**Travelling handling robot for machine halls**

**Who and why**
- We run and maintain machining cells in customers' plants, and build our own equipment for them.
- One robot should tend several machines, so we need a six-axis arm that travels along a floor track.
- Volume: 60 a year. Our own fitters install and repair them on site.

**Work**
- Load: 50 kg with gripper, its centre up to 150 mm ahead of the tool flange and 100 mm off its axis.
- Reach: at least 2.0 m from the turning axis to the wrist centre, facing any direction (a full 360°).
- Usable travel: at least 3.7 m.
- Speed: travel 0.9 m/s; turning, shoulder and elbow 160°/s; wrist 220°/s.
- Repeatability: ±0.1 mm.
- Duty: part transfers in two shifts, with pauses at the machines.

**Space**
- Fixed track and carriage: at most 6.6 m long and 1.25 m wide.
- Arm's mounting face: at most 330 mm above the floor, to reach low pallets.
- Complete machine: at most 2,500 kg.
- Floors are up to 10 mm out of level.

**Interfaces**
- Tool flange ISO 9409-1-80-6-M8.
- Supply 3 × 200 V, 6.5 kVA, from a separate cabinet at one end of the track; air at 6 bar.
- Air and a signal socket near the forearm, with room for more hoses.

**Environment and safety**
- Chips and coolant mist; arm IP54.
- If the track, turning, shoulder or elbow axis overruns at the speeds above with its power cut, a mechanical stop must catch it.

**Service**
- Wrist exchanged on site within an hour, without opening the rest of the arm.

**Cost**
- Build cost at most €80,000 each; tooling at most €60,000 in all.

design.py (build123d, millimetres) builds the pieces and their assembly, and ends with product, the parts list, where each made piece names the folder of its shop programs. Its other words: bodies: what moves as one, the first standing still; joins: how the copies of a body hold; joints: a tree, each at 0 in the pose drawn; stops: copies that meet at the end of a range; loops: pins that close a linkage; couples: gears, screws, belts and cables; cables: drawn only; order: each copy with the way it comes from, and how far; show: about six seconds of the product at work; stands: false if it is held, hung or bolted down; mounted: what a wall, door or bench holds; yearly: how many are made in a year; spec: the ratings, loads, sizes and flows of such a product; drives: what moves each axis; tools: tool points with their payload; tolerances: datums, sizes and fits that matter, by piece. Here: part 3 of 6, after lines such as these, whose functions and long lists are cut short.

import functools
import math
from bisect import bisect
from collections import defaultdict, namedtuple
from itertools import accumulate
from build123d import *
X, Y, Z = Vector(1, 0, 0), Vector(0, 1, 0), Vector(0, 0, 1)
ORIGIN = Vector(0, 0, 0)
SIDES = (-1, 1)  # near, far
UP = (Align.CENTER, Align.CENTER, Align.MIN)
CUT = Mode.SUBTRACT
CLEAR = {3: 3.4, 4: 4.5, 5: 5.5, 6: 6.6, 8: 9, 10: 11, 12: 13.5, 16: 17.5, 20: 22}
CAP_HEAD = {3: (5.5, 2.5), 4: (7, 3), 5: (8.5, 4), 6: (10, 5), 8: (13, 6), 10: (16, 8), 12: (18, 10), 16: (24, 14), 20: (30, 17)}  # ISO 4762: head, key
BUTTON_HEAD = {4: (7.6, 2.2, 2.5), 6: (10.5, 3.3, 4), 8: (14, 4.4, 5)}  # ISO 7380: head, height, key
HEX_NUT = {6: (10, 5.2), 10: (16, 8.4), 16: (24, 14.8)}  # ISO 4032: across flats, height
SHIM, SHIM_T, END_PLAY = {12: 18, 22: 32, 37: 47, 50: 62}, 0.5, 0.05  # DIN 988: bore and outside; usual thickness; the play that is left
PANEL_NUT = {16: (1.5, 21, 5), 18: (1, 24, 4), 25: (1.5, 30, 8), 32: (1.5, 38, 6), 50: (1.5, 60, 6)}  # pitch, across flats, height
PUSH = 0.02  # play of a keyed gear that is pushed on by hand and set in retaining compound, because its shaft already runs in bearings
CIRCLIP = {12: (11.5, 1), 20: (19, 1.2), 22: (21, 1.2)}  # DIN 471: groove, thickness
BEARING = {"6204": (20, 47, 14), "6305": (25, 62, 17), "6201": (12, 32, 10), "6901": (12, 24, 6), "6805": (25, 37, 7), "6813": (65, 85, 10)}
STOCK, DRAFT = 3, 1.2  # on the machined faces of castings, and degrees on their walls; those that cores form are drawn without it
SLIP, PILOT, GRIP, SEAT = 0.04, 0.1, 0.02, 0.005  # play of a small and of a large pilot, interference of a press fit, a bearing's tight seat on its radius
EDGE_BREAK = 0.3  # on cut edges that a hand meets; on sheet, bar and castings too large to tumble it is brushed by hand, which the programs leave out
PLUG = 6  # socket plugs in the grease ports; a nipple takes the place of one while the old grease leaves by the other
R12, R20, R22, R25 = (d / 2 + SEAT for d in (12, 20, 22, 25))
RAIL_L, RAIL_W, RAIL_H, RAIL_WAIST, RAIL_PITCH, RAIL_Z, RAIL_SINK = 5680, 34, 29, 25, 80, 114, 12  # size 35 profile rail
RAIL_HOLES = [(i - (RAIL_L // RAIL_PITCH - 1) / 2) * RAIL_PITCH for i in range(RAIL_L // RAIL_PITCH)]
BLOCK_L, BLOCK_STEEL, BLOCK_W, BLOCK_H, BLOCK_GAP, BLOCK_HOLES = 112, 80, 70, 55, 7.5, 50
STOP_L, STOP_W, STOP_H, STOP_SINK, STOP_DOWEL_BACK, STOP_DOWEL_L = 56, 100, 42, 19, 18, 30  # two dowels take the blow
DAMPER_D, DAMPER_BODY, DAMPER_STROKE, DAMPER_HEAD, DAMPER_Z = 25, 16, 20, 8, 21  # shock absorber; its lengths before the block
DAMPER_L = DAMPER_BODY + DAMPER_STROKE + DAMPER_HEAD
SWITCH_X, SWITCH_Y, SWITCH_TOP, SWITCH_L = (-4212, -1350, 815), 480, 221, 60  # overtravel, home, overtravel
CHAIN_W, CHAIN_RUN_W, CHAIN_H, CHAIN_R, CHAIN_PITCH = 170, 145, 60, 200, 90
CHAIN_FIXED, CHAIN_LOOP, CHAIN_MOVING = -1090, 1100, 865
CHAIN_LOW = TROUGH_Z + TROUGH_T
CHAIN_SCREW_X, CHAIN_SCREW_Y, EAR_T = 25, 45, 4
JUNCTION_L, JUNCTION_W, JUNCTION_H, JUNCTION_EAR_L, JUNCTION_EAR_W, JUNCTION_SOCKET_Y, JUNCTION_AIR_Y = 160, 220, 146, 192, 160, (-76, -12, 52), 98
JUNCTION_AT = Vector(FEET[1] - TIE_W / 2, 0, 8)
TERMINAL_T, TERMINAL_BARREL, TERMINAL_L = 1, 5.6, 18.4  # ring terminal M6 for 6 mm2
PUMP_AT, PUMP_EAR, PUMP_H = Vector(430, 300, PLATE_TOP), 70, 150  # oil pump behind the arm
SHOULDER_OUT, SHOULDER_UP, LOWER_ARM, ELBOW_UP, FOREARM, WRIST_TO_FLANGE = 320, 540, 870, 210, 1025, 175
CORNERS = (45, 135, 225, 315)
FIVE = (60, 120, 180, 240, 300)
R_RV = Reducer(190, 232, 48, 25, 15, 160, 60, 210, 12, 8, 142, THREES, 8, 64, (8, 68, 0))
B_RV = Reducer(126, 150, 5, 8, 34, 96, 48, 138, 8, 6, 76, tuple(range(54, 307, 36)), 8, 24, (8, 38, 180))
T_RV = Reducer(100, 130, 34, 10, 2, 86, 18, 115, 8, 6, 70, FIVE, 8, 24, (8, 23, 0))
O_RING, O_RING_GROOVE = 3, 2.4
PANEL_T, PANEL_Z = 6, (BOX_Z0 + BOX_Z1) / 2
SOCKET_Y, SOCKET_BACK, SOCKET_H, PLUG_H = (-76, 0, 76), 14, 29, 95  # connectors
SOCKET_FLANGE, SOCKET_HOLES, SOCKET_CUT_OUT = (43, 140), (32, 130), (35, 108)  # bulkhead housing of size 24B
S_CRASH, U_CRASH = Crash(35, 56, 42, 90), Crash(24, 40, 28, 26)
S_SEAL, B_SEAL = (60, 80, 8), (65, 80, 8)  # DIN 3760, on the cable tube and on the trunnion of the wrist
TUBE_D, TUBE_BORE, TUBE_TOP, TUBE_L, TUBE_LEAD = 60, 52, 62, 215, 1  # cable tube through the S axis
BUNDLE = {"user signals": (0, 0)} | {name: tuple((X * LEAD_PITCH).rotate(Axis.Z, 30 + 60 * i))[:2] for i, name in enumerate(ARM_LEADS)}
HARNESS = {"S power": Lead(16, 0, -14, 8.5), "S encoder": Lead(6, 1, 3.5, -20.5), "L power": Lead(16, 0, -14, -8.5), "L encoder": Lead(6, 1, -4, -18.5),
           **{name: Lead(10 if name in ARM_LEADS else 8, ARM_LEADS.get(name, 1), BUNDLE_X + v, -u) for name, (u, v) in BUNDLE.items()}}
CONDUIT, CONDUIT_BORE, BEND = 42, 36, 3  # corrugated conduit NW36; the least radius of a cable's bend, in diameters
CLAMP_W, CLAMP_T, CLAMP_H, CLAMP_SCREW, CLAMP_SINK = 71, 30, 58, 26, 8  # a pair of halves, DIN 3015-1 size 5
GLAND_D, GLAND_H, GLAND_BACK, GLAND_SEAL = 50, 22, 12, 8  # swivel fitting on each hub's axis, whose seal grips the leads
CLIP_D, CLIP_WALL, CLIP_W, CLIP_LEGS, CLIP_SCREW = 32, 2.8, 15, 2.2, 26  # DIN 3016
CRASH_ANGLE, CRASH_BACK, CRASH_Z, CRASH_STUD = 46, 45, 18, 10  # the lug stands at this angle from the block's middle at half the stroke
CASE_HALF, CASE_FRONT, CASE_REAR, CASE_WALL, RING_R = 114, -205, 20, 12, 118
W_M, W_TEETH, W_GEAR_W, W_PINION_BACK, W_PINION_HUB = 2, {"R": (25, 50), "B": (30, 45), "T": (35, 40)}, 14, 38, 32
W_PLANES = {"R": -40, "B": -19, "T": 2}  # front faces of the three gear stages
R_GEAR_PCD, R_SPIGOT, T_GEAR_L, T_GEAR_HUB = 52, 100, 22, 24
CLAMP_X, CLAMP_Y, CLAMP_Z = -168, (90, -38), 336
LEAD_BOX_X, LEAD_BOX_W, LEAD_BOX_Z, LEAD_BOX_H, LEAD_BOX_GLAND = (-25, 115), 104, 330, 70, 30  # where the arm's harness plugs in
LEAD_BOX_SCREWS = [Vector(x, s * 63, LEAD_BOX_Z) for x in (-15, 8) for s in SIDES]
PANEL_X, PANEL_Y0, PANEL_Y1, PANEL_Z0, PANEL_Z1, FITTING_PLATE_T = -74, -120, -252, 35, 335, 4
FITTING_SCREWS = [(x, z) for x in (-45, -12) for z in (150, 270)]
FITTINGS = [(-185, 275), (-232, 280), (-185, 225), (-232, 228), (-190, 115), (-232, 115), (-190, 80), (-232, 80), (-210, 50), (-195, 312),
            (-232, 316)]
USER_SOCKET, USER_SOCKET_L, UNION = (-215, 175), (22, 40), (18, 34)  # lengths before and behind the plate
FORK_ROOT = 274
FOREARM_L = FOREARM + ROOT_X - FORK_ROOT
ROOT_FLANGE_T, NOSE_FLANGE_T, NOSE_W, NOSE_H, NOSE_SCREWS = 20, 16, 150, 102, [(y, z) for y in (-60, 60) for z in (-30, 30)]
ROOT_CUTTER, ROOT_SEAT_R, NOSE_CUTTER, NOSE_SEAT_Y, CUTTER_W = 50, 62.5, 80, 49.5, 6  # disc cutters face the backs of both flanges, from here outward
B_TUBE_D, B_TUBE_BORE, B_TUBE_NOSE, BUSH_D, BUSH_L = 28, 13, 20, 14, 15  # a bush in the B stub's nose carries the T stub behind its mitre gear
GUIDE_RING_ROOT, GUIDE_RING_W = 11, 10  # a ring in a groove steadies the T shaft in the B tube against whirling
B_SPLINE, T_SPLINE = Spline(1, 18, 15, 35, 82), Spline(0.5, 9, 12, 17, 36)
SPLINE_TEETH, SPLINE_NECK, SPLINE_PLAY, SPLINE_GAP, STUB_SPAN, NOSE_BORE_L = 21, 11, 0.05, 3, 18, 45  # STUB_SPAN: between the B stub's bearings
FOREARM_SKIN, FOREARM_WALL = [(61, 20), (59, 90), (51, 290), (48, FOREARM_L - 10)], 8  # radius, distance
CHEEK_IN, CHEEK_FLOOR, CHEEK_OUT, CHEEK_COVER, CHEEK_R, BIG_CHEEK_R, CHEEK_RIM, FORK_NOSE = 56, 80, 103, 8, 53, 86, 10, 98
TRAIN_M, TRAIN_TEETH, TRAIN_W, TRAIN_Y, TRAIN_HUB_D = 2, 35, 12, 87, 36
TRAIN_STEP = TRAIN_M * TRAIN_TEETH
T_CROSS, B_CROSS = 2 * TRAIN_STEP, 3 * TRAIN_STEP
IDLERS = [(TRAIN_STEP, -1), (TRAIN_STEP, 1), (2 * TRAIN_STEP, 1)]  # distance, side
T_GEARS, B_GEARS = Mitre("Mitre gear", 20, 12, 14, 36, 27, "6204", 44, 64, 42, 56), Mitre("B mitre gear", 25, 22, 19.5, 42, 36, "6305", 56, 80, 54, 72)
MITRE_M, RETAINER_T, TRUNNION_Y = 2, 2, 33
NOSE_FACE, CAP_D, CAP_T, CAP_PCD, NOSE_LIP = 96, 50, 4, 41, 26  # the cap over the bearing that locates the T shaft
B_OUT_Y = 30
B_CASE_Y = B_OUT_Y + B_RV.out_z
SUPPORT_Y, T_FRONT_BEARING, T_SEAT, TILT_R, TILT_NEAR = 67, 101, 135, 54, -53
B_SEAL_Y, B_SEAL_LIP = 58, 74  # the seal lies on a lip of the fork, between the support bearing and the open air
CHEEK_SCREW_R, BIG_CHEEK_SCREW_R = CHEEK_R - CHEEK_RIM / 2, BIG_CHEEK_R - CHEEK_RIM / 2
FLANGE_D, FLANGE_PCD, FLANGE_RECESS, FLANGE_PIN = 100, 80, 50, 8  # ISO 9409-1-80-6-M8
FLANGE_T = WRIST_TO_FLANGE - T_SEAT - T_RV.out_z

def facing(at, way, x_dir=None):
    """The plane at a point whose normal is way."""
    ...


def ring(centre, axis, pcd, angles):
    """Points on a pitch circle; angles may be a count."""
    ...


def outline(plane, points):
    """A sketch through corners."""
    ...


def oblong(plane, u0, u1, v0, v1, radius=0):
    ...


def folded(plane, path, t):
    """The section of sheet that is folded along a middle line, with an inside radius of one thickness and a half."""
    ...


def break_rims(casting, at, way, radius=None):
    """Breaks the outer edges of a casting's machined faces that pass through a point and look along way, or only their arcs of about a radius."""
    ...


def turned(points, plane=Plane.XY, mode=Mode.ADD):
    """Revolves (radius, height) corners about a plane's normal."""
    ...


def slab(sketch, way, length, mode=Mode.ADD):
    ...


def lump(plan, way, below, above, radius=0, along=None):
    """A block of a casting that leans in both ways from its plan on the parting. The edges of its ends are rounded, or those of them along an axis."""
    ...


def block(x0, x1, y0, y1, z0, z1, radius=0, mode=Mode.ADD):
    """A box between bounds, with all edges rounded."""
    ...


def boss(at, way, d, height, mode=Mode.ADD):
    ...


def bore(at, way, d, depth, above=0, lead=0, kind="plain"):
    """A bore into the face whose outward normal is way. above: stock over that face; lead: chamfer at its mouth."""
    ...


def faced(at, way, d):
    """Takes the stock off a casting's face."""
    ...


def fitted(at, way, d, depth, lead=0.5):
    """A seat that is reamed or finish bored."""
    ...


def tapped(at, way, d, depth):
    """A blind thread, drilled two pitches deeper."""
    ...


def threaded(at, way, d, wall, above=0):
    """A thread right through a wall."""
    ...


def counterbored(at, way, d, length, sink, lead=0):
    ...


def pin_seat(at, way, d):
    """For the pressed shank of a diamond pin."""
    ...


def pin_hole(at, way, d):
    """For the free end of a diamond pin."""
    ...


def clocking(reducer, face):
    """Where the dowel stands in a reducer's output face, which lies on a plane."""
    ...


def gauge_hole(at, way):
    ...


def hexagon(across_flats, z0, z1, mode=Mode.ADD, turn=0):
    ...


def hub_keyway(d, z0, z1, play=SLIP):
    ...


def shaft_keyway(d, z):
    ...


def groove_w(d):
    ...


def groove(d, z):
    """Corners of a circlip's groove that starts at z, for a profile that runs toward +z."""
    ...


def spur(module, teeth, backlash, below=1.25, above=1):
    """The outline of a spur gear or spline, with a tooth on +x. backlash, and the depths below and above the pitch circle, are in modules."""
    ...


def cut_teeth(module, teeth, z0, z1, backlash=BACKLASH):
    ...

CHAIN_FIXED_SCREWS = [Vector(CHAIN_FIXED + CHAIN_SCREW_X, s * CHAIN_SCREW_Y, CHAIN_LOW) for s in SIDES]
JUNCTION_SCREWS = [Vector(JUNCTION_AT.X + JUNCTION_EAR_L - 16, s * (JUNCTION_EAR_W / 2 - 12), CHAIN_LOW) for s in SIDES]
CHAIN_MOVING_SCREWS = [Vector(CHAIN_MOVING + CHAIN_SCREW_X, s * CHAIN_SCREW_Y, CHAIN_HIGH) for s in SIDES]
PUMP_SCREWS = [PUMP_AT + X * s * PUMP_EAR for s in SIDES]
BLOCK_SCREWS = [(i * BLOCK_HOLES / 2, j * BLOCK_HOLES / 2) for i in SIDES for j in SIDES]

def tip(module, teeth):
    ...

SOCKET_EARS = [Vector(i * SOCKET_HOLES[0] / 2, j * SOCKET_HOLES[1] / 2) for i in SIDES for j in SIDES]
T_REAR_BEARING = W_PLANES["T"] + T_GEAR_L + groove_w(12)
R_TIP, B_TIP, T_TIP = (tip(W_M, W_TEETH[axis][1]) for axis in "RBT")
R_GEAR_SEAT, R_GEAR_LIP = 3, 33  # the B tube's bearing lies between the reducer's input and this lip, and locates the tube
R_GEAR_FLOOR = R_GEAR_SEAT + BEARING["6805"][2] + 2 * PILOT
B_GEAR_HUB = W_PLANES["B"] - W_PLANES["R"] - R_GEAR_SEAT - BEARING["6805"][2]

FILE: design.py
R_GEAR = [(R_RV.input_d / 2 + SLIP / 2, 0, -0.5), (R_TIP, 0, -0.5), (R_TIP, W_GEAR_W, -0.5), (R_GEAR_LIP / 2, W_GEAR_W, -0.5), (R_GEAR_LIP / 2, R_GEAR_FLOOR),
          (BEARING["6805"][1] / 2, R_GEAR_FLOOR), (BEARING["6805"][1] / 2, R_GEAR_SEAT, -0.5), (R_RV.input_d / 2 + SLIP / 2, R_GEAR_SEAT)]
# The keyed gears on the two long shafts sit tight, so that reversing torque works nothing loose.
B_GEAR = [(11, -B_GEAR_HUB, -0.3), (14, -B_GEAR_HUB), (14, -B_GEAR_HUB + 0.5), (R_GEAR_LIP / 2 - 1, -B_GEAR_HUB + 1), (R_GEAR_LIP / 2 - 1, 0), (B_TIP, 0, -0.5),
          (B_TIP, W_GEAR_W, -0.5), (11, W_GEAR_W, -0.3)]
T_GEAR = [(6, 0, -0.3), (T_TIP, 0, -0.5), (T_TIP, W_GEAR_W, -0.5), (T_GEAR_HUB / 2, W_GEAR_W), (T_GEAR_HUB / 2, T_GEAR_L, -0.5), (6, T_GEAR_L, -0.3)]


def make_r_gear():
    with BuildPart() as gear:
        turned(R_GEAR)
        cut_teeth(W_M, W_TEETH["R"][1], 0, W_GEAR_W)
        counterbored(ring(Z * W_GEAR_W, Z, R_GEAR_PCD, 4), Z, 5, W_GEAR_W, 5.5)
    return gear.part


def make_b_gear():
    with BuildPart() as gear:
        turned(B_GEAR)
        cut_teeth(W_M, W_TEETH["B"][1], 0, W_GEAR_W)
        hub_keyway(22, -B_GEAR_HUB, W_GEAR_W)
    return gear.part


def make_t_gear():
    with BuildPart() as gear:
        turned(T_GEAR)
        cut_teeth(W_M, W_TEETH["T"][1], 0, W_GEAR_W)
        hub_keyway(12, 0, T_GEAR_L)
    return gear.part


FITTING_PATH = [(2, PANEL_Y0 - FITTING_PLATE_T / 2), (PANEL_X, PANEL_Y0 - FITTING_PLATE_T / 2), (PANEL_X, PANEL_Y1)]


def make_fitting_plate():
    front = PANEL_X - FITTING_PLATE_T / 2
    with BuildPart() as plate:
        slab(folded(Plane.XY.offset(PANEL_Z0), FITTING_PATH, FITTING_PLATE_T), Z, PANEL_Z1 - PANEL_Z0)
        block(-100, 10, -155, -110, PANEL_Z0, 110, mode=CUT)  # clears the U motor
        bore([Vector(x, PANEL_Y0, z) for x, z in FITTING_SCREWS], Y, CLEAR[6], FITTING_PLATE_T)
        bore([Vector(front, y, z) for y, z in FITTINGS], -X, 16.5, FITTING_PLATE_T)
        bore(Vector(front, *USER_SOCKET), -X, 32.5, FITTING_PLATE_T)
    return plate.part


# ================================================================ forearm
FOREARM_PLANE = facing(ORIGIN, -X)
ROOT_SCREWS = ring(ORIGIN, X, R_RV.out_pcd, R_RV.out_angles)
NOSE_SPIGOT = FORK_ROOT - B_CROSS - B_GEARS.back - BEARING[B_GEARS.bearing][2] - SHIM_T
NOSE_SPIGOT_D, NOSE_DOWEL = BEARING[B_GEARS.bearing][1] - SLIP, Y * 60
NOSE_CORNER = 22


def nose_flange(x0, x1):
    """Where the forearm and the fork meet."""
    return lump(oblong(Plane.XY, x0, x1, -NOSE_W / 2, NOSE_W / 2), Z, NOSE_H / 2, NOSE_H / 2, NOSE_CORNER, Axis.X)


@functools.cache
def forearm_skin():
    with BuildPart() as root:
        add(lump(oblong(Plane.XY, -ROOT_FLANGE_T - STOCK, STOCK, -100, 100), Z, 100, 100))
        boss(X * 10, -X, R_RV.out_d, 50, Mode.INTERSECT)
    with BuildPart() as forearm:
        turned([(0, -4 - STOCK), (R_SPIGOT / 2 + STOCK, -4 - STOCK), (R_SPIGOT / 2 + STOCK, 10), (FOREARM_SKIN[0][0], 10), FOREARM_SKIN[0],
                *[(r, s, 300) for r, s in FOREARM_SKIN[1:-1]], FOREARM_SKIN[-1], (NOSE_SPIGOT_D / 2 + STOCK, FOREARM_L - 10),
                (NOSE_SPIGOT_D / 2 + STOCK, FOREARM_L + NOSE_SPIGOT + STOCK), (0, FOREARM_L + NOSE_SPIGOT + STOCK)], FOREARM_PLANE)
        add(root.part)
        add(nose_flange(-FOREARM_L - STOCK, NOSE_FLANGE_T + STOCK - FOREARM_L))
        with BuildPart() as ribs:  # four at the root
            for plane in (Plane.XY, Plane.XZ):
                slab(outline(plane.offset(-8), [(-15, -78), (-15, 78), (-120, 72, 200), (-300, 45), (-300, -45), (-120, -72, 200)]), plane.z_dir, 16)
            add(lump(oblong(Plane.XY, -310, 0, -8.5, 8.5), Z, 80, 80) + lump(oblong(Plane.XY, -320, 0, -90, 90), Z, 10, 10), mode=Mode.INTERSECT)
        add(ribs.part)
        for s in (345, 450):  # pads for the user's fittings
            block(-s - 25, -s + 25, -20, 20, 30, 57, 4)
    return forearm.part


@functools.cache
def cast_forearm():
    nose, hole = FOREARM_L + NOSE_SPIGOT - NOSE_BORE_L, BEARING["6805"][1] / 2 - STOCK
    with BuildPart() as forearm:
        add(forearm_skin())
        turned([(0, -10), (32, -10), (32, 14, 4), (FOREARM_SKIN[0][0] - FOREARM_WALL - 1, 30, 8),
                *[(r - FOREARM_WALL, s, 300) for r, s in FOREARM_SKIN[1:-1]],
                (FOREARM_SKIN[-1][0] - FOREARM_WALL, nose - 4, 8), (hole, nose + 2), (hole, FOREARM_L + 20), (0, FOREARM_L + 20)], FOREARM_PLANE, CUT)
    return forearm.part


def nose_seats():
    """What is milled away behind the nose flange for its washers, with the break on the seats' edges."""
    seat, half_w, half_h = NOSE_FLANGE_T - FOREARM_L, NOSE_W / 2 + EDGE_BREAK, NOSE_H / 2 + EDGE_BREAK
    lean = half_h * math.tan(math.radians(DRAFT))
    top, radius = half_w - lean, NOSE_CORNER + EDGE_BREAK
    section = [corner for s in SIDES for corner in ((s * top, -s * half_h, radius), (s * half_w, 0), (s * top, s * half_h, radius))]
    with BuildPart() as waste:
        for side in SIDES:
            block(seat - 2 * EDGE_BREAK, seat + CUTTER_W, side * NOSE_SEAT_Y, side * NOSE_W, -NOSE_H, NOSE_H)
            step = [(seat + STOCK + u * EDGE_BREAK, side * (NOSE_SEAT_Y + v * EDGE_BREAK)) for u, v in ((-2, 1), (1, 1), (1, -2))]
            loft([outline(Plane((-abs(s) * lean, 0, s * half_h), X, Z), step) for s in (-1, 0, 1)], ruled=True)
        extrude(outline(Plane.YZ.offset(seat - 2 * EDGE_BREAK), section), amount=2 * EDGE_BREAK, taper=45, mode=CUT)
    return waste.part


def make_forearm():
    spigot, end = NOSE_SPIGOT_D / 2, FOREARM_L + NOSE_SPIGOT
    with BuildPart() as forearm:
        add(cast_forearm())
        turned([(0, -10), (100, -10), (100, 0), ((R_SPIGOT - PILOT) / 2, 0), ((R_SPIGOT - PILOT) / 2, -4, -0.5), (0, -4)], FOREARM_PLANE, CUT)
        turned([(0, end), (spigot, end, -0.5), (spigot, FOREARM_L), (100, FOREARM_L), (100, end + 10), (0, end + 10)], FOREARM_PLANE, CUT)
        with BuildSketch(FOREARM_PLANE.offset(ROOT_FLANGE_T)) as seats:
            for angle in R_RV.out_angles[::3]:
                SlotArc(Edge.make_circle(ROOT_SEAT_R + ROOT_CUTTER / 2, start_angle=angle, end_angle=angle + 45), ROOT_CUTTER)
        slab(seats.sketch, -X, CUTTER_W, CUT)
        add(nose_seats(), mode=CUT)
        bore(ROOT_SCREWS, X, CLEAR[8], ROOT_FLANGE_T)
        pin_seat(clocking(R_RV, FOREARM_PLANE), X, R_RV.dowel[0])
        pin_hole(NOSE_DOWEL - X * FOREARM_L, -X, 8)
        fitted(-X * end, -X, BEARING["6805"][1], NOSE_BORE_L, lead=1)  # takes the B stub's rear bearing, and holds the coupling near the axis while the wrist is off
        gauge_hole(Vector(-14, R_RV.out_d / 2, 0), Y)
        bore([Vector(-FOREARM_L, y, z) for y, z in NOSE_SCREWS], -X, CLEAR[10], NOSE_FLANGE_T)
        break_rims(forearm, ORIGIN, X)
        break_rims(forearm, -X * ROOT_FLANGE_T, -X, R_RV.out_d / 2)
        back = forearm.edges().filter_by_position(Axis.X, -ROOT_FLANGE_T - STOCK, -ROOT_FLANGE_T - 1)
        chamfer(back.filter_by(lambda edge: ROOT_CUTTER / 2 < edge.length < ROOT_CUTTER), EDGE_BREAK)  # the steps round the washers' seats
    return forearm.part


def mitre_key(mitre):
    return (mitre.toe + mitre.back) / 2


def mitre_clip(mitre):
    """Where the groove of the ring before the gear starts."""
    return mitre.toe - groove_w(mitre.bore)


def mitre_lip(mitre):
    """A shim lies on each side of a mitre gear's bearings: the outer sets the mesh, the inner the end play."""
    return mitre.back - SHIM_T - END_PLAY


def spline_end(spline, shoulder, way):
    """Corners of the neck and the spline that stand on a shoulder, toward +z or -z, for a profile that runs toward +z."""
    start, r = shoulder + way * SPLINE_NECK, tip(spline.module, SPLINE_TEETH)
    return [(spline.neck / 2, shoulder), (spline.neck / 2, start), (r, start), (r, start + way * spline.length, -spline.module)][::way]


def cut_spline(spline, z):
    cut_teeth(spline.module, SPLINE_TEETH, z, z + spline.length, SPLINE_PLAY / spline.module)


# Each stub and its long shaft are measured from the apex of their mitre gear.
B_TUBE_TO, T_SHAFT_TO = FOREARM - B_CROSS, FOREARM - T_CROSS  # to the U axis
B_STUB_SEATS = [B_GEARS.back + BEARING[B_GEARS.bearing][2] + z for z in (0, STUB_SPAN)]
B_STUB_SHOULDER = B_STUB_SEATS[1] + BEARING["6805"][2]
B_STUB_END = B_STUB_SHOULDER + SPLINE_NECK + B_SPLINE.length

B_STUB = [(BUSH_D / 2, -B_TUBE_NOSE, -0.3), (R22, -B_TUBE_NOSE, -0.5), *groove(22, mitre_clip(B_GEARS)), (R22, B_GEARS.back), (R25, B_GEARS.back, -0.5),
          (R25, B_STUB_SEATS[0]), (B_TUBE_D / 2, B_STUB_SEATS[0]), (B_TUBE_D / 2, B_STUB_SEATS[1]), (R25, B_STUB_SEATS[1]), (R25, B_STUB_SHOULDER, -0.5),
          *spline_end(B_SPLINE, B_STUB_SHOULDER, 1), (B_TUBE_BORE / 2, B_STUB_END), (B_TUBE_BORE / 2, BUSH_L - B_TUBE_NOSE), (BUSH_D / 2, BUSH_L - B_TUBE_NOSE)]
T_STUB_SEAT = T_FRONT_BEARING - T_CROSS
T_STUB_ENDS = (T_STUB_SEAT - 3, B_STUB_END + B_CROSS - T_CROSS + SPLINE_GAP + T_SPLINE.length)
T_CLIPS = [z for start, length in ((T_STUB_SEAT, BEARING["6201"][2]), (T_GEARS.toe, T_GEARS.back - T_GEARS.toe), (T_SHAFT_TO + W_PLANES["T"], T_GEAR_L))
           for z in (start - groove_w(12), start + length)]  # before and behind the front bearing, the mitre gear and the T gear
T_STUB = [(0, T_STUB_ENDS[0]), (R12, T_STUB_ENDS[0], -0.5), *[p for z in T_CLIPS[:4] for p in groove(12, z)],
          (R12, T_STUB_ENDS[1] - T_SPLINE.length - SPLINE_NECK), *spline_end(T_SPLINE, T_STUB_ENDS[1] - T_SPLINE.length - SPLINE_NECK, 1), (0, T_STUB_ENDS[1])]
T_SHAFT_ENDS, T_SHAFT_KEY = (T_STUB_ENDS[1] + SPLINE_GAP / 2, T_SHAFT_TO + T_REAR_BEARING + BEARING["6901"][2]), T_SHAFT_TO + W_PLANES["T"] + T_GEAR_L / 2
T_SHAFT_SHOULDER = T_SHAFT_ENDS[0] + T_SPLINE.length + SPLINE_NECK
GUIDE_RING_AT = round((sum(T_SHAFT_ENDS) - GUIDE_RING_W) / 2)
T_SHAFT = [(0, T_SHAFT_ENDS[0]), *spline_end(T_SPLINE, T_SHAFT_SHOULDER, -1), (R12, T_SHAFT_SHOULDER), *[p for z in T_CLIPS[4:] for p in groove(12, z)],
           (R12, T_SHAFT_ENDS[1], -0.5), (0, T_SHAFT_ENDS[1])]
B_TUBE_FRONT = T_SHAFT_SHOULDER + T_CROSS - B_CROSS + SPLINE_GAP  # the T coupling turns inside the B coupling, between the two B splines
B_TUBE_SHOULDER, B_TUBE_SEAT = B_TUBE_FRONT + B_SPLINE.length + SPLINE_NECK, B_TUBE_TO + W_PLANES["R"] + R_GEAR_SEAT
B_TUBE_HUB, B_TUBE_CLIP = B_TUBE_TO + W_PLANES["B"] - B_GEAR_HUB, B_TUBE_TO + W_PLANES["B"] + W_GEAR_W
B_TUBE_KEY = (B_TUBE_HUB + B_TUBE_CLIP) / 2
B_TUBE = [(B_TUBE_BORE / 2, B_TUBE_FRONT), *spline_end(B_SPLINE, B_TUBE_SHOULDER, -1), (B_TUBE_D / 2, B_TUBE_SHOULDER, -2), (B_TUBE_D / 2, B_TUBE_SEAT),
          (R25, B_TUBE_SEAT), (R25, B_TUBE_HUB, -0.5), (R22, B_TUBE_HUB), *groove(22, B_TUBE_CLIP), (R22, B_TUBE_CLIP + 3.5, -0.5),
          (B_TUBE_BORE / 2, B_TUBE_CLIP + 3.5)]


def make_b_stub():
    with BuildPart() as stub:
        turned(B_STUB)
        shaft_keyway(22, mitre_key(B_GEARS))
        cut_spline(B_SPLINE, B_STUB_END - B_SPLINE.length)
    return stub.part


def make_t_stub():
    with BuildPart() as stub:
        turned(T_STUB)
        shaft_keyway(12, mitre_key(T_GEARS))
        cut_spline(T_SPLINE, T_STUB_ENDS[1] - T_SPLINE.length)
    return stub.part


def make_b_tube():
    with BuildPart() as tube:
        turned(B_TUBE)
        shaft_keyway(22, B_TUBE_KEY)
        cut_spline(B_SPLINE, B_TUBE_FRONT)
    return tube.part


def make_t_shaft():
    with BuildPart() as shaft:
        turned(T_SHAFT)
        turned([(GUIDE_RING_ROOT / 2, 0), (7, 0), (7, GUIDE_RING_W), (GUIDE_RING_ROOT / 2, GUIDE_RING_W)], Plane.XY.offset(GUIDE_RING_AT), CUT)
        shaft_keyway(12, T_SHAFT_KEY)
        cut_spline(T_SPLINE, T_SHAFT_ENDS[0])
    return shaft.part


def coupling_profile(spline):
    hole, r = spline.module * (SPLINE_TEETH / 2 - 1), spline.outside / 2
    return [(hole, 0, -2 * spline.module), (r, 0, -0.5), (r, spline.sleeve, -0.5), (hole, spline.sleeve, -0.3)]


def spline_hole(spline):
    return spur(spline.module, SPLINE_TEETH, 0, below=1, above=1.2)


def make_coupling(spline):
    """The stub enters at z = 0."""
    with BuildPart() as coupling:
        turned(coupling_profile(spline))
        slab(spline_hole(spline), Z, spline.sleeve, CUT)
    return coupling.part


# ================================================================ wrist
CROSS_BORES = [(T_CROSS, -1, T_GEARS), (B_CROSS, 1, B_GEARS)]
NEAR_SCREWS = [(p.X, p.Z) for p in ring(ORIGIN, Y, 2 * CHEEK_SCREW_R, (120, 180, 240)) + ring(X * T_CROSS, Y, 2 * CHEEK_SCREW_R,
        (-60, 0, 60))] + [(TRAIN_STEP, s * CHEEK_SCREW_R) for s in SIDES]
FAR_SCREWS = [(p.X, p.Z) for p in ring(ORIGIN, Y, 2 * BIG_CHEEK_SCREW_R, FIVE) + ring(X * B_CROSS, Y, 2 * CHEEK_SCREW_R, (-60, 0, 60))] + [(T_CROSS,
        s * CHEEK_SCREW_R) for s in SIDES]
CHEEK_DOWELS = [(110, s * CHEEK_SCREW_R) for s in SIDES]
FORK_NIPPLE, FORK_DRAIN = (Vector(190, 0, s * NOSE_H / 2) for s in (1, -1))
CHEEK_PORTS = {-1: [(-25, 28), (165, -28)], 1: [(-45, 45), (235, -28)]}  # the far cheek shares its grease with the B reducer
TILT_PORTS = [Vector(x, y, s * 52) for x, y in ((0, -12), (-84, 0)) for s in SIDES]  # of the mitre gears and of the T reducer
CAP_SCREWS = ring(X * NOSE_FACE, X, CAP_PCD, CORNERS)


def cheek(side, inset=0):
    """The outline of the near or far cheek, in x and z."""
    reach = B_CROSS if side > 0 else T_CROSS
    with BuildSketch() as shape:
        with Locations((reach / 2, 0)):
            SlotCenterToCenter(reach, 2 * (CHEEK_R - inset))
        if side > 0:
            Circle(BIG_CHEEK_R - inset)
            fillet([v for v in shape.vertices() if 30 < v.X < BIG_CHEEK_R and abs(v.Y) > 1], 15 + inset)
    return shape.sketch


def on_cheek(side, y, points):
    return [Vector(x, side * y, z) for x, z in points]


@functools.cache
def fork_skin():
    half = NOSE_H / 2
    with BuildPart() as fork:
        slab(outline(Plane.XZ.offset(-CHEEK_IN - 4), [(FORK_NOSE, -22, 20), (150, -half, 40), (FORK_ROOT - 20, -half), (FORK_ROOT - 20, half),
                                                      (150, half, 40), (FORK_NOSE, 22, 20)]), -Y, 2 * CHEEK_IN + 8)
        add(nose_flange(165, FORK_ROOT + STOCK))
        for side in SIDES:
            slab(Plane.XZ.offset(-side * CHEEK_IN) * cheek(side), Y * side, CHEEK_OUT + STOCK - CHEEK_IN)
        boss(X * (NOSE_FACE - STOCK), X, CAP_D + 2, 30)
    return fork.part


@functools.cache
def cast_fork():
    with BuildPart() as fork:
        add(fork_skin())
        for side in SIDES:
            slab(Plane.XZ.offset(-side * (CHEEK_FLOOR + 2)) * cheek(side, CHEEK_RIM), Y * side, 30, CUT)
        for x, side, mitre in CROSS_BORES:
            room = mitre.lip / 2 + 2
            boss(X * x, Y * side, mitre.lip - 4, CHEEK_OUT, CUT)
            turned([(0, 0), (room, 0), (room, mitre.back - 7, 3), (0, mitre.back - 7)], facing(X * x, Y * side), CUT)
        lip = B_CROSS + B_GEARS.back - 6
        turned([(0, 120), (26, 120, 5), (26, 160), (31, 175), (31, lip, 3), (B_GEARS.lip / 2 - 2, lip), (B_GEARS.lip / 2 - 2, FORK_ROOT + 10),
                (0, FORK_ROOT + 10)], facing(ORIGIN, X), CUT)
        boss(ORIGIN, -Y, B_SEAL_LIP - 4, CHEEK_OUT, CUT)
        boss(ORIGIN, Y, B_RV.body - 2 * STOCK, CHEEK_OUT, CUT)
    return fork.part


def make_fork():
    with BuildPart() as fork:
        add(cast_fork())
        for side, screws in zip(SIDES, (NEAR_SCREWS, FAR_SCREWS)):
            faced(Y * side * CHEEK_OUT, Y * side, 600)
            tapped(on_cheek(side, CHEEK_OUT, screws), Y * side, 4, 10)
            fitted(on_cheek(side, CHEEK_OUT, CHEEK_DOWELS), Y * side, 4, 7, lead=0.3)
        for x, side, mitre in CROSS_BORES:
            floor = Vector(x, side * CHEEK_FLOOR, 0)
            bore(floor, Y * side, mitre.retainer + 2, 0, 2)
            fitted(floor, Y * side, BEARING[mitre.bearing][1], CHEEK_FLOOR - mitre_lip(mitre))
            bore(floor, Y * side, mitre.lip, CHEEK_FLOOR - mitre.back + 9)
            tapped(ring(floor, Y, mitre.pcd, CORNERS), Y * side, 4, 10)
        fitted(-Y * (CHEEK_FLOOR + 2), -Y, BEARING["6813"][1], CHEEK_FLOOR + 2 - SUPPORT_Y, lead=0)  # H7: the support bearing floats, the reducer locates
        fitted(-Y * SUPPORT_Y, -Y, B_SEAL[1], SUPPORT_Y - B_SEAL_Y)
        bore(-Y * B_SEAL_Y, -Y, B_SEAL_LIP, B_SEAL_Y - CHEEK_IN)
        seat = Y * (B_CASE_Y - B_RV.thick)
        bore(seat, Y, B_RV.flange + 1, 0, CHEEK_FLOOR + 2 - seat.Y)
        fitted(seat, Y, B_RV.body + PILOT, seat.Y - CHEEK_IN, lead=1)
        threaded(ring(seat, Y, B_RV.pcd, B_RV.count), Y, B_RV.screw, seat.Y - CHEEK_IN)
        root = X * FORK_ROOT
        faced(root, X, 300)
        fitted(root, X, BEARING[B_GEARS.bearing][1], FORK_ROOT - B_CROSS - mitre_lip(B_GEARS))
        bore(root, X, B_GEARS.lip, FORK_ROOT - B_CROSS - B_GEARS.back + 7)
        tapped([root + Vector(0, y, z) for y, z in NOSE_SCREWS], X, 10, 25)
        pin_seat(root + NOSE_DOWEL, X, 8)
        nose = X * NOSE_FACE
        bore(nose, -X, CAP_D + 4, 0, STOCK)
        fitted(nose, -X, BEARING["6201"][1], T_FRONT_BEARING + BEARING["6201"][2] + SHIM_T - NOSE_FACE)
        bore(nose, -X, NOSE_LIP, 26)
        tapped(CAP_SCREWS, -X, 4, 10)
        threaded(FORK_NIPPLE, Z, 6, 22)
        threaded(FORK_DRAIN, -Z, PLUG, 22)
        gauge_hole(Vector(0, -68, CHEEK_R), Z)
    return fork.part


def make_cheek_cover(side):
    top = lambda points: [Vector(u, v, CHEEK_COVER) for u, v in points]
    with BuildPart() as cover:
        slab(cheek(side), Z, CHEEK_COVER)
        chamfer(cover.faces().sort_by(Axis.Z)[-1].edges(), EDGE_BREAK)
        bore(top(FAR_SCREWS if side > 0 else NEAR_SCREWS), Z, CLEAR[4], CHEEK_COVER)
        fitted(top(CHEEK_DOWELS), Z, 4 + SLIP, CHEEK_COVER, lead=0.3)
        fitted(top((x, 0) for x, s in IDLERS if s == side), Z, 12, CHEEK_COVER)
        threaded(top((x, -side * z) for x, z in CHEEK_PORTS[side]), Z, PLUG, CHEEK_COVER)
    return cover.part


def make_near_cheek_cover():
    return make_cheek_cover(-1)


def make_far_cheek_cover():
    return make_cheek_cover(1)


TRAIN_END = TRAIN_Y + TRAIN_W
TRAIN_TIP = tip(TRAIN_M, TRAIN_TEETH)
TRAIN_HUB_Y = CHEEK_FLOOR - SHIM_T  # where a cross shaft's outer bearing ends
TRAIN_HUB, TRAIN_KEY = TRAIN_Y - TRAIN_HUB_Y, (TRAIN_HUB_Y + TRAIN_END) / 2
TRAIN_GEAR = [(R20 + PUSH / 2, -TRAIN_HUB, -0.3), (14, -TRAIN_HUB), (14, 0.5 - TRAIN_HUB), (TRAIN_HUB_D / 2, 1.5 - TRAIN_HUB), (TRAIN_HUB_D / 2, 0),
              (TRAIN_TIP, 0, -0.5), (TRAIN_TIP, TRAIN_W, -0.5), (R20 + PUSH / 2, TRAIN_W, -0.3)]
IDLER_SEAT = TRAIN_W - BEARING["6201"][2]
IDLER_BORE_R = BEARING["6201"][1] / 2 - SEAT
IDLER_GEAR = [(14, 0), (TRAIN_TIP, 0, -0.5), (TRAIN_TIP, TRAIN_W, -0.5), (IDLER_BORE_R, TRAIN_W, -0.5), (IDLER_BORE_R, IDLER_SEAT), (14, IDLER_SEAT)]
IDLER_CLIP = TRAIN_Y + IDLER_SEAT - groove_w(12)
IDLER_PIN = [(0, IDLER_CLIP - 2), (R12, IDLER_CLIP - 2, -0.5), *groove(12, IDLER_CLIP), (R12, TRAIN_END), (8.5, TRAIN_END), (8.5, CHEEK_OUT),
             (6 + GRIP, CHEEK_OUT), (6 + GRIP, CHEEK_OUT + CHEEK_COVER, -0.5), (0, CHEEK_OUT + CHEEK_COVER)]
TRUNNION_COLLAR = SUPPORT_Y + BEARING["6813"][2] + 0.3
TRUNNION_R = BEARING["6813"][0] / 2 + SEAT
TRUNNION = [(T_GEARS.lip / 2, TRUNNION_Y), (TRUNNION_R - 1.2, TRUNNION_Y), (TRUNNION_R, TRUNNION_Y + 4), (TRUNNION_R, TRUNNION_COLLAR),  # tapered to open the seal
            (35, TRUNNION_COLLAR), (35, CHEEK_FLOOR, -0.5), (BEARING[T_GEARS.bearing][1] / 2, CHEEK_FLOOR, -0.5),
            (BEARING[T_GEARS.bearing][1] / 2, mitre_lip(T_GEARS)), (T_GEARS.lip / 2, mitre_lip(T_GEARS))]
CAP_SPIGOT = T_FRONT_BEARING - SHIM_T - END_PLAY - NOSE_FACE
BEARING_CAP = [(0, -CAP_T), (CAP_D / 2, -CAP_T, -0.5), (CAP_D / 2, 0), ((BEARING["6201"][1] - SLIP) / 2, 0), ((BEARING["6201"][1] - SLIP) / 2, CAP_SPIGOT, -0.5),
               (12, CAP_SPIGOT), (12, 0), (0, 0)]


def cross_bearings(mitre):
    return mitre.back, TRAIN_HUB_Y - BEARING[mitre.bearing][2]


def cross_shaft_profile(mitre):
    (d, _, wide), (inner, outer) = BEARING[mitre.bearing], cross_bearings(mitre)
    stub, seat, collar = mitre.bore / 2 + SEAT, d / 2 + SEAT, d / 2 + 2.5
    step = [(seat, TRAIN_HUB_Y, -0.5), (R20, TRAIN_HUB_Y)] if seat > R20 else []
    return [(0, mitre.toe - 3), (stub, mitre.toe - 3, -0.5), *groove(mitre.bore, mitre_clip(mitre)), (stub, inner), (seat, inner, -0.5), (seat, inner + wide),
            (collar, inner + wide), (collar, outer), (seat, outer), *step, *groove(20, TRAIN_END), (R20, TRAIN_END + 3, -0.5), (0, TRAIN_END + 3)]


def make_cross_shaft(mitre=T_GEARS):
    with BuildPart() as shaft:
        turned(cross_shaft_profile(mitre))
        shaft_keyway(mitre.bore, mitre_key(mitre))
        shaft_keyway(20, TRAIN_KEY)
    return shaft.part


def make_bearing_cap():
    with BuildPart() as cap:
        turned(BEARING_CAP)
        bore(ring(-Z * CAP_T, Z, CAP_PCD, CORNERS), -Z, CLEAR[4], CAP_T)
    return cap.part


def make_train_gear():
    with BuildPart() as gear:
        turned(TRAIN_GEAR)
        cut_teeth(TRAIN_M, TRAIN_TEETH, 0, TRAIN_W)
        hub_keyway(20, -TRAIN_HUB, TRAIN_W)
    return gear.part


def make_idler_gear():
    with BuildPart() as gear:
        turned(IDLER_GEAR)
        cut_teeth(TRAIN_M, TRAIN_TEETH, 0, TRAIN_W)
    return gear.part


def make_idler_pin():
    with BuildPart() as pin:
        turned(IDLER_PIN)
    return pin.part


def make_trunnion():
    with BuildPart() as trunnion:
        turned(TRUNNION)
        bore(ring(Z * CHEEK_FLOOR, Z, T_GEARS.pcd, CORNERS), Z, CLEAR[4], CHEEK_FLOOR - TRUNNION_Y)
    return trunnion.part


def make_bearing_retainer(mitre=T_GEARS):
    with BuildPart() as retainer:
        Cylinder(mitre.retainer / 2, RETAINER_T, align=UP)
        bore(Z * RETAINER_T, Z, mitre.hole, RETAINER_T)
        bore(ring(Z * RETAINER_T, Z, mitre.pcd, CORNERS), Z, CLEAR[4], RETAINER_T)
    return retainer.part


@functools.cache
def tilting_skin():
    with BuildPart() as tilt:
        turned([(0, TILT_NEAR), (TILT_R - 6, TILT_NEAR, 6), (TILT_R, 0), (TILT_R - 1, B_OUT_Y + 4, 2), (0, B_OUT_Y + 4)], facing(ORIGIN, Y))
        add(lump(oblong(Plane.XZ, -85, 0, -42, 42, 16), Y, 46, 28, 14))
        turned([(0, 20), (32, 20), (32, 67, 3), (50, 75, 8), (52, 89, 4), (T_RV.flange / 2, 97, 6), (T_RV.flange / 2, T_SEAT + STOCK),
                (0, T_SEAT + STOCK)], facing(ORIGIN, -X))
    return tilt.part


@functools.cache
def cast_tilting_body():
    floor = T_SEAT - T_RV.rear - 2
    with BuildPart() as tilt:
        add(tilting_skin())
        turned([(0, TILT_NEAR - 1), (24, TILT_NEAR - 1), (24, 22, 5), (0, 22)], facing(ORIGIN, Y), CUT)
        turned([(0, 0), (23, 0), (23, 28), (20.5, 32), (20.5, 62), (24, 66), (24, 75, 10), (38, floor, 3), (T_RV.body / 2 - STOCK, floor),
                (T_RV.body / 2 - STOCK, T_SEAT + STOCK), (0, T_SEAT + STOCK)], facing(ORIGIN, -X), CUT)
    return tilt.part


def make_tilting_body():
    front = -X * T_SEAT
    with BuildPart() as tilt:
        add(cast_tilting_body())
        fitted(Y * (B_OUT_Y + 4), Y, B_RV.out_d + SLIP, 4)
        tapped(ring(Y * B_OUT_Y, Y, B_RV.out_pcd, [180 + a for a in B_RV.out_angles]), Y, B_RV.out_screw, 18)
        pin_seat(clocking(B_RV, Plane(Y * B_OUT_Y, -X, -Y)), Y, B_RV.dowel[0])
        fitted(Y * TILT_NEAR, -Y, BEARING["6813"][0] + SLIP, -TILT_NEAR - TRUNNION_Y)
        tapped(ring(-Y * TRUNNION_Y, Y, T_GEARS.pcd, CORNERS), -Y, 4, 13)
        bore(front, -X, 150, 0, STOCK)
        fitted(front, -X, T_RV.body + SLIP, T_RV.rear + 2, lead=1)
        fitted(-X * 66, -X, BEARING[T_GEARS.bearing][1], 38, lead=0)  # carries the reducer's input behind its mitre gear
        tapped(ring(front, X, T_RV.pcd, T_RV.count), -X, T_RV.screw, 17)
        for side in SIDES:
            threaded([p for p in TILT_PORTS if p.Z * side > 0], Z * side, PLUG, 30, above=2)
        gauge_hole(Vector(0, -38, TILT_R - 5), Z)
        gauge_hole(Vector(10 - T_SEAT, T_RV.flange / 2, 0), Y)
    return tilt.part


TOOL_FLANGE = [(0, 0), (T_RV.out_d / 2 + SLIP / 2, 0), (T_RV.out_d / 2 + SLIP / 2, -3, -0.5), (FLANGE_D / 2, -3, -0.5), (FLANGE_D / 2, FLANGE_T, -1),
               (FLANGE_RECESS / 2, FLANGE_T, -0.5), (FLANGE_RECESS / 2, FLANGE_T - 6), (0, FLANGE_T - 6)]


def make_tool_flange():
    """ISO 9409-1-80-6-M8: recess 50 H7, pin hole 8 H7."""
    face = Z * FLANGE_T
    with BuildPart() as flange:
        turned(TOOL_FLANGE)
        tapped(ring(face, Z, FLANGE_PCD, 6), Z, 8, 14)
        fitted(face + X * FLANGE_PCD / 2, Z, FLANGE_PIN, 10)
        counterbored(ring(face, Z, T_RV.out_pcd, T_RV.out_angles), Z, 8, FLANGE_T, 10)
        pin_seat(clocking(T_RV, Plane.XY), -Z, T_RV.dowel[0])
        gauge_hole(Vector(FLANGE_D / 2, 0, 5), X)
    return flange.part


# ================================================================ bought parts
def make_cap_screw(d, length):
    head, key = CAP_HEAD[d]
    with BuildPart() as screw:
        turned([(0, -length), (d / 2, -length, -0.5), (d / 2, 0), (head / 2, 0), (head / 2, d, -d / 10), (0, d)])
        hexagon(key, 0.45 * d, d, CUT)
    return screw.part


def make_button_screw(d, length):
    head, height, key = BUTTON_HEAD[d]
    with BuildPart() as screw:
        turned([(0, -length), (d / 2, -length, -0.5), (d / 2, 0), (head / 2, 0), (head / 2, 0.3 * height), (0.3 * head, height, d / 2), (0, height)])
        hexagon(key, 0.4 * height, height, CUT)
    return screw.part


def make_set_screw(d, length):
    with BuildPart() as screw:
        turned([(0, -length), (d / 2, -length, -0.7), (d / 2, 0, -0.4), (0, 0)])
        hexagon(d / 2, -2, 0, CUT)
    return screw.part


def make_hex_bolt(d, length):
    with BuildPart() as bolt:
        turned([(0, -length), (d / 2, -length, -0.5), (d / 2, 0), (0, 0)])
        hexagon(HEX_NUT[d][0], 0, 0.64 * d)
    return bolt.part


def make_nut(d, across_flats, height):
    with BuildPart() as nut:
        hexagon(across_flats, 0, height)
        edge = 0.1 * across_flats
        turned([(d / 2, 0), (0.49 * across_flats, 0), (0.6 * across_flats, 0.6 * edge * height / d),
                (0.6 * across_flats, height - 0.6 * edge * height / d), (0.49 * across_flats, height), (d / 2, height)], mode=Mode.INTERSECT)
    return nut.part


def make_pin(d, z0, z1):
    """A dowel or a stud."""
    with BuildPart() as pin:
        turned([(0, z0), (d / 2, z0, -0.5), (d / 2, z1, -0.5), (0, z1)])
    return pin.part


def make_diamond_pin(d):
    """Its free end bears on two lands only and is relieved along x, so it clocks a piece that a pilot or a round dowel locates."""
    shank, root, tip_z = (d + GRIP) / 2, d, 2 * d
    with BuildPart() as pin:
        turned([(0, 0), (shank, 0, -0.5), (shank, root), (d / 2, root), (d / 2, tip_z, -1), (0, tip_z)])
        for s in SIDES:
            relief = [(s * d / 3, 0), (s * d / 8, d / 2), (s * d, d / 2), (s * d, -d / 2), (s * d / 8, -d / 2)]
            slab(outline(Plane.XY.offset(root), relief), Z, tip_z - root, CUT)
    return pin.part


def make_sleeve(hole, outside, length):
    """A washer, shim or sleeve."""
    with BuildPart() as sleeve:
        turned([(hole / 2, 0), (outside / 2, 0), (outside / 2, length), (hole / 2, length)])
    return sleeve.part


def make_shim(hole):
    return make_sleeve(hole + PILOT, SHIM[hole] - PILOT, SHIM_T)


def make_split_ring(hole, outside, length):
    with BuildPart() as band:
        add(make_sleeve(hole, outside, length))
        block(0, outside, -0.75, 0.75, 0, length, mode=CUT)
    return band.part


def make_key(size):
    with BuildPart() as key:
        with BuildSketch():
            SlotOverall(size.length, size.w)
        extrude(amount=size.h)
    return key.part


def make_circlip(d):
    root, t = CIRCLIP[d]
    with BuildPart() as clip:
        with BuildSketch():
            Circle(root / 2 + 1 + d / 15)
            with Locations((0, -root / 2 - 1)):
                Rectangle(10, 4.4)
            Circle(root / 2, mode=CUT)
            Rectangle(3.3, d, align=(Align.CENTER, Align.MAX), mode=CUT)
            with Locations(*[(s * 3.4, -root / 2 - 1.4) for s in SIDES]):
                Circle(0.85, mode=CUT)
        extrude(amount=t)
    return clip.part


def make_bearing_ring(size, outer):
    """The balls are drawn as a ridge on the inner ring"""
    (d, outside, width), gap = BEARING[size], 0.03 * outer
    split = (d + 0.32 * (outside - d)) / 2
    seat, land = (outside / 2, split + 0.3) if outer else (d / 2, split)
    balls = split + 1
    z0, z1 = 0.3 * width - gap, 0.7 * width + gap
    with BuildPart() as race:
        turned([(seat, 0), (land, 0), (land, z0), (balls + gap, z0), (balls + gap, z1), (land, z1), (land, width), (seat, width)])
    return race.part


def make_lip_seal(size):
    """Its lip looks toward +z."""
    r, outside, width = size[0] / 2, size[1] / 2, size[2]
    with BuildPart() as seal:
        turned([(r + 1.8, 0), (outside, 0, -0.7), (outside, width, -0.7), (outside - 2.5, width), (outside - 2.5, 2.2), (r + 2.4, 2.2), (r + 2.8, 7.6),
                (r + 1.8, 7.6), (r, 5.8), (r + 1.6, 2.2)])
    return seal.part


def o_ring_bore(reducer):
    return reducer.body - 2 * O_RING_GROOVE


def make_o_ring(reducer):
    with BuildPart() as cord:
        Torus((o_ring_bore(reducer) + O_RING) / 2, O_RING / 2)
    return cord.part


def make_clamp_half():
    """Lies on z = 0 and holds a conduit that runs along y."""
    with BuildPart() as half:
        block(-CLAMP_W / 2, CLAMP_W / 2, -CLAMP_T / 2, CLAMP_T / 2, 0, CLAMP_H / 2)
        bore(Vector(0, CLAMP_T / 2, CLAMP_H / 2), Y, CONDUIT, CLAMP_T)
        counterbored([X * s * CLAMP_SCREW for s in SIDES], -Z, 6, CLAMP_H / 2, CLAMP_SINK)
    return half.part


def make_conduit_gland():
    """Its collar lies on z = 0. The conduit turns in it, and its seal holds each lead fast."""
    with BuildPart() as gland:
        turned([(0, -GLAND_BACK), (GLAND_D / 2, -GLAND_BACK, -1), (GLAND_D / 2, 0), (28, 0), (28, GLAND_H, 2), (0, GLAND_H)])
        hexagon(PANEL_NUT[GLAND_D][1], 0, 8)
        bore(Z * GLAND_H, Z, CONDUIT, GLAND_H - GLAND_SEAL)
        bore(-Z * GLAND_BACK, -Z, CONDUIT, GLAND_BACK, lead=1)
        for name, (u, v) in BUNDLE.items():
            bore(Vector(u, v, GLAND_SEAL), Z, HARNESS[name].d, GLAND_SEAL)
    return gland.part


def make_harness_clip():
    """Its legs lie on z = 0 and the leads run along y; band and liner are drawn as one"""
    centre = Vector(0, CLIP_W / 2, CLIP_D / 2 + CLIP_WALL)
    with BuildPart() as clip:
        boss(centre, -Y, CLIP_D + 2 * CLIP_WALL, CLIP_W)
        slab(outline(Plane.XY, [(0, -CLIP_W / 2), (CLIP_SCREW + 8, -CLIP_W / 2, 6), (CLIP_SCREW + 8, CLIP_W / 2, 6), (0, CLIP_W / 2)]), Z, CLIP_LEGS)
        bore(centre, Y, CLIP_D, CLIP_W)
        bore(X * CLIP_SCREW, -Z, CLEAR[6], CLIP_LEGS)
    return clip.part


def make_conduit_end():
    """Seals round each lead at -z and takes the conduit at +z; its waist lies in a clamp."""
    r, half = CONDUIT / 2, CLAMP_T / 2
    with BuildPart() as end:
        turned([(0, -half - 8), (r + 4, -half - 8, 1), (r + 4, -half), (r, -half), (r, half), (r + 4, half), (r + 4, half + 25, 1), (0, half + 25)])
        bore(Z * (half + 25), Z, CONDUIT, 20)
        for name, (u, v) in BUNDLE.items():
            bore(Vector(u, v, half + 5), Z, HARNESS[name].d, CLAMP_T + 13)
    return end.part


CLAMP_AXIS = CLAMP_Z + CLAMP_H / 2
LEAD_BOX_INLET = Vector(CLAMP_X + 2 * BEND * CONDUIT, -LEAD_BOX_W / 2 - LEAD_BOX_GLAND, CLAMP_AXIS)


def make_lead_box():
    x0, x1 = LEAD_BOX_X
    with BuildPart() as box:
        block(x0, x1, -LEAD_BOX_W / 2, LEAD_BOX_W / 2, LEAD_BOX_Z, LEAD_BOX_Z + LEAD_BOX_H, 4)
        slab(oblong(Plane.XY.offset(LEAD_BOX_Z), x0 + 2, CASE_REAR - 4, -72, 72, 5), Z, EAR_T)
        boss(LEAD_BOX_INLET, Y, CONDUIT + 12, LEAD_BOX_GLAND)
        bore(LEAD_BOX_SCREWS, -Z, CLEAR[6], EAR_T)
    return box.part


def make_grease_nipple():
    with BuildPart() as nipple:
        turned([(0, -5.5), (3, -5.5, -0.6), (3, 3), (2.45, 4.4), (2.45, 5.8), (3.25, 6.8), (3.25, 7.9), (1.6, 10.5), (0, 10.5)])
        hexagon(7, 0, 3, turn=30)
        bore(Z * 3, Z, 2.5, 8.5)
    return nipple.part


DAMPER_REAR = STOP_L + PANEL_NUT[DAMPER_D][2] + 2


def make_shock_absorber():
    """The end stop's face is z = 0."""
    head = DAMPER_L - DAMPER_HEAD
    with BuildPart() as damper:
        turned([(0, -DAMPER_REAR), (DAMPER_D / 2, -DAMPER_REAR, -1), (DAMPER_D / 2, DAMPER_BODY, -1), (4, DAMPER_BODY), (4, head), (10, head),
                (10, DAMPER_L, 2), (0, DAMPER_L)])
    return damper.part


def make_crash_element():
    """Its seat is z = 0; its inside is left solid"""
    r = U_CRASH.d / 2
    with BuildPart() as element:
        turned([(0, -CRASH_STUD), (4, -CRASH_STUD, -0.5), (4, 6), (r, 6), (r, U_CRASH.length, 2), (0, U_CRASH.length)])
        hexagon(19, 0, 6)
    return element.part


def make_grommet(barb=0):
    """Grips each lead of the harness. On the cable tube it keeps water out of the base; in the relief plate it has a barb."""
    r = TUBE_BORE / 2 + 0.5
    nose = [(r - 0.5, -15), (r + barb, -PANEL_T), (r, -PANEL_T)] if barb else [(r, -15, -0.5)]
    with BuildPart() as grommet:
        turned([(0, -15), *nose, (r, 0), (r + 4.5, 0), (r + 4.5, 3, 1), (0, 3)])
        for lead in HARNESS.values():
            bore(Vector(lead.x, lead.y, 3), Z, lead.d, 18)
    return grommet.part


def make_ring_terminal():
    """The wire leaves along +x."""
    barrel = Vector(TERMINAL_L, 0, TERMINAL_BARREL / 2)
    with BuildPart() as terminal:
        Cylinder(6, TERMINAL_T, align=UP)
        block(0, 12.8, -2.4, 2.4, 0, TERMINAL_T)
        boss(barrel, -X, TERMINAL_BARREL, 6.2)
        bore(barrel, X, TERMINAL_BARREL - 2 * TERMINAL_T, 6.2)
        bore(Z * TERMINAL_T, Z, 6.4, TERMINAL_T)
    return terminal.part


def rail_section(length, play):
    w, n, h = RAIL_W / 2 + play, RAIL_WAIST / 2 + play, RAIL_H
    half = [(w, 0), (w, 0.45 * h), (n, 0.58 * h), (n, 0.68 * h), (w, 0.8 * h), (w, h + play, -1.5)]
    return outline(Plane.YZ.offset(-length / 2), half + [(-p[0], *p[1:]) for p in half[::-1]])


def make_guide_rail():
    with BuildPart() as rail:
        slab(rail_section(RAIL_L, 0), X, RAIL_L)
        tops = [Vector(x, 0, RAIL_H) for x in RAIL_HOLES]
        bore(tops, Z, CLEAR[8], RAIL_H)
        bore(tops, Z, 14, RAIL_SINK)
    return rail.part


BLOCK_TAPS = [Vector(x, y, BLOCK_H) for x, y in BLOCK_SCREWS]


def make_guide_block():
    with BuildPart() as slider:
        block(-BLOCK_STEEL / 2, BLOCK_STEEL / 2, -BLOCK_W / 2, BLOCK_W / 2, BLOCK_GAP, BLOCK_H)
        block(-BLOCK_L / 2, BLOCK_L / 2, 1 - BLOCK_W / 2, BLOCK_W / 2 - 1, BLOCK_GAP, BLOCK_H - 2)  # end caps with wipers
        slab(rail_section(BLOCK_L, 0.15), X, BLOCK_L, CUT)
        bore(BLOCK_TAPS, Z, 8, 12)
    return slider.part


def chain_links(pivots, width, bars):
    """Links between pivots (x, z), with crossbars on those from number bars to the last but one."""
    links = [(Location((a + b) / 2, math.degrees(math.atan2((b - a).Y, (b - a).X))), (b - a).length) for a, b in zip(pivots, pivots[1:])]
    for inner in (0, 1):
        with BuildSketch() as plates:
            for place, length in links[1 - inner::2]:
                with Locations(place):
                    SlotCenterToCenter(length, CHAIN_H - inner)
        for side in SIDES:
            slab(Plane.XZ.offset(-side * (width / 2 - 4 * inner)) * plates.sketch, -Y * side, 8)
    with BuildSketch() as crossbars:
        for place, _ in links[bars:-1]:
            with Locations(*[place * Pos(0, s * (CHAIN_H / 2 - 4)) for s in SIDES]):
                Rectangle(0.6 * CHAIN_PITCH, 5)
    slab(Plane.XZ.offset(6 - width / 2) * crossbars.sketch, -Y, width - 12)


def chain_end(screws, width):
    x, z = screws[0].X, screws[0].Z
    block(x - 15, x + 45, 6 - width / 2, width / 2 - 6, z, z + EAR_T)
    bore(screws, -Z, CLEAR[10], EAR_T)


CHAIN_AXIS = CHAIN_LOW + CHAIN_H / 2 + CHAIN_R


def make_chain_run():
    """The energy chain is drawn in two parts that pass each other: the run in the trough and the bend on the carriage"""
    count = round((CHAIN_LOOP - CHAIN_FIXED) / CHAIN_PITCH)
    with BuildPart() as run:
        chain_links([Vector(CHAIN_FIXED + CHAIN_H / 2 + i * CHAIN_PITCH, CHAIN_AXIS - CHAIN_R) for i in range(count, -1, -1)], CHAIN_RUN_W, 0)
        chain_end(CHAIN_FIXED_SCREWS, CHAIN_RUN_W)
    return run.part


def make_chain_bend():
    count = round(math.pi * CHAIN_R / CHAIN_PITCH)
    arc = [Vector(CHAIN_LOOP + CHAIN_R * math.sin(i * math.pi / count), CHAIN_AXIS - CHAIN_R * math.cos(i * math.pi / count))
           for i in range(count + 1)]
    with BuildPart() as bend:
        chain_links(arc + [Vector(x, CHAIN_AXIS + CHAIN_R) for x in ((CHAIN_LOOP + CHAIN_MOVING + CHAIN_H / 2) / 2, CHAIN_MOVING + CHAIN_H / 2)],
                    CHAIN_W, 2)
        chain_end(CHAIN_MOVING_SCREWS, CHAIN_W)
    return bend.part

JUNCTION_SOCKETS = [Vector(-JUNCTION_L, y, JUNCTION_H / 2) for y in JUNCTION_SOCKET_Y]
JUNCTION_TAPS = [middle + Vector(0, p.X, p.Y) for middle in JUNCTION_SOCKETS for p in SOCKET_EARS]
JUNCTION_AIR = Vector(-JUNCTION_L - UNION[0], JUNCTION_AIR_Y, JUNCTION_H / 2)


def make_junction_box():
    """Its back lies against the cross tie, and its ear in the trough."""
    with BuildPart() as box:
        block(-JUNCTION_L, 0, -JUNCTION_W / 2, JUNCTION_W / 2, 0, JUNCTION_H, 3)
        slab(oblong(Plane.XY.offset(CHAIN_LOW - JUNCTION_AT.Z), -10, JUNCTION_EAR_L, -JUNCTION_EAR_W / 2, JUNCTION_EAR_W / 2, 5), Z, EAR_T)
        bore([p - JUNCTION_AT for p in JUNCTION_SCREWS], -Z, CLEAR[10], EAR_T)
        with BuildSketch(*[facing(p, X) for p in JUNCTION_SOCKETS]):
            RectangleRounded(*SOCKET_CUT_OUT, 3)
        extrude(amount=2 * SOCKET_BACK, mode=CUT)
        bore(JUNCTION_TAPS, -X, 4, 10)
        boss(JUNCTION_AIR, X, 18, UNION[0])
    return box.part


def make_oil_pump():
    with BuildPart() as pump:
        slab(oblong(Plane.XY, -PUMP_EAR - 12, PUMP_EAR + 12, -30, 30, 6), Z, EAR_T)
        block(-55, 55, -45, 45, 0, 75, 6)
        turned([(0, 70), (40, 70), (40, PUMP_H, 6), (0, PUMP_H)])  # reservoir
        bore([p - PUMP_AT for p in PUMP_SCREWS], -Z, CLEAR[8], EAR_T)
    return pump.part


def make_proximity_switch():
    with BuildPart() as switch:
        turned([(0, -SWITCH_L), (9, -SWITCH_L, -1), (9, 0, -0.5), (0, 0)])
    return switch.part


def make_bulkhead(d, front, back):
    """A fitting or socket whose collar lies on z = 0 and whose thread passes the plate."""
    with BuildPart() as fitting:
        turned([(0, -back), (d / 2, -back, -1), (d / 2, 0), (0.45 * d, 0), (0.45 * d, front, 2), (0, front)])
        hexagon(PANEL_NUT[d][1], 0, 6)
    return fitting.part
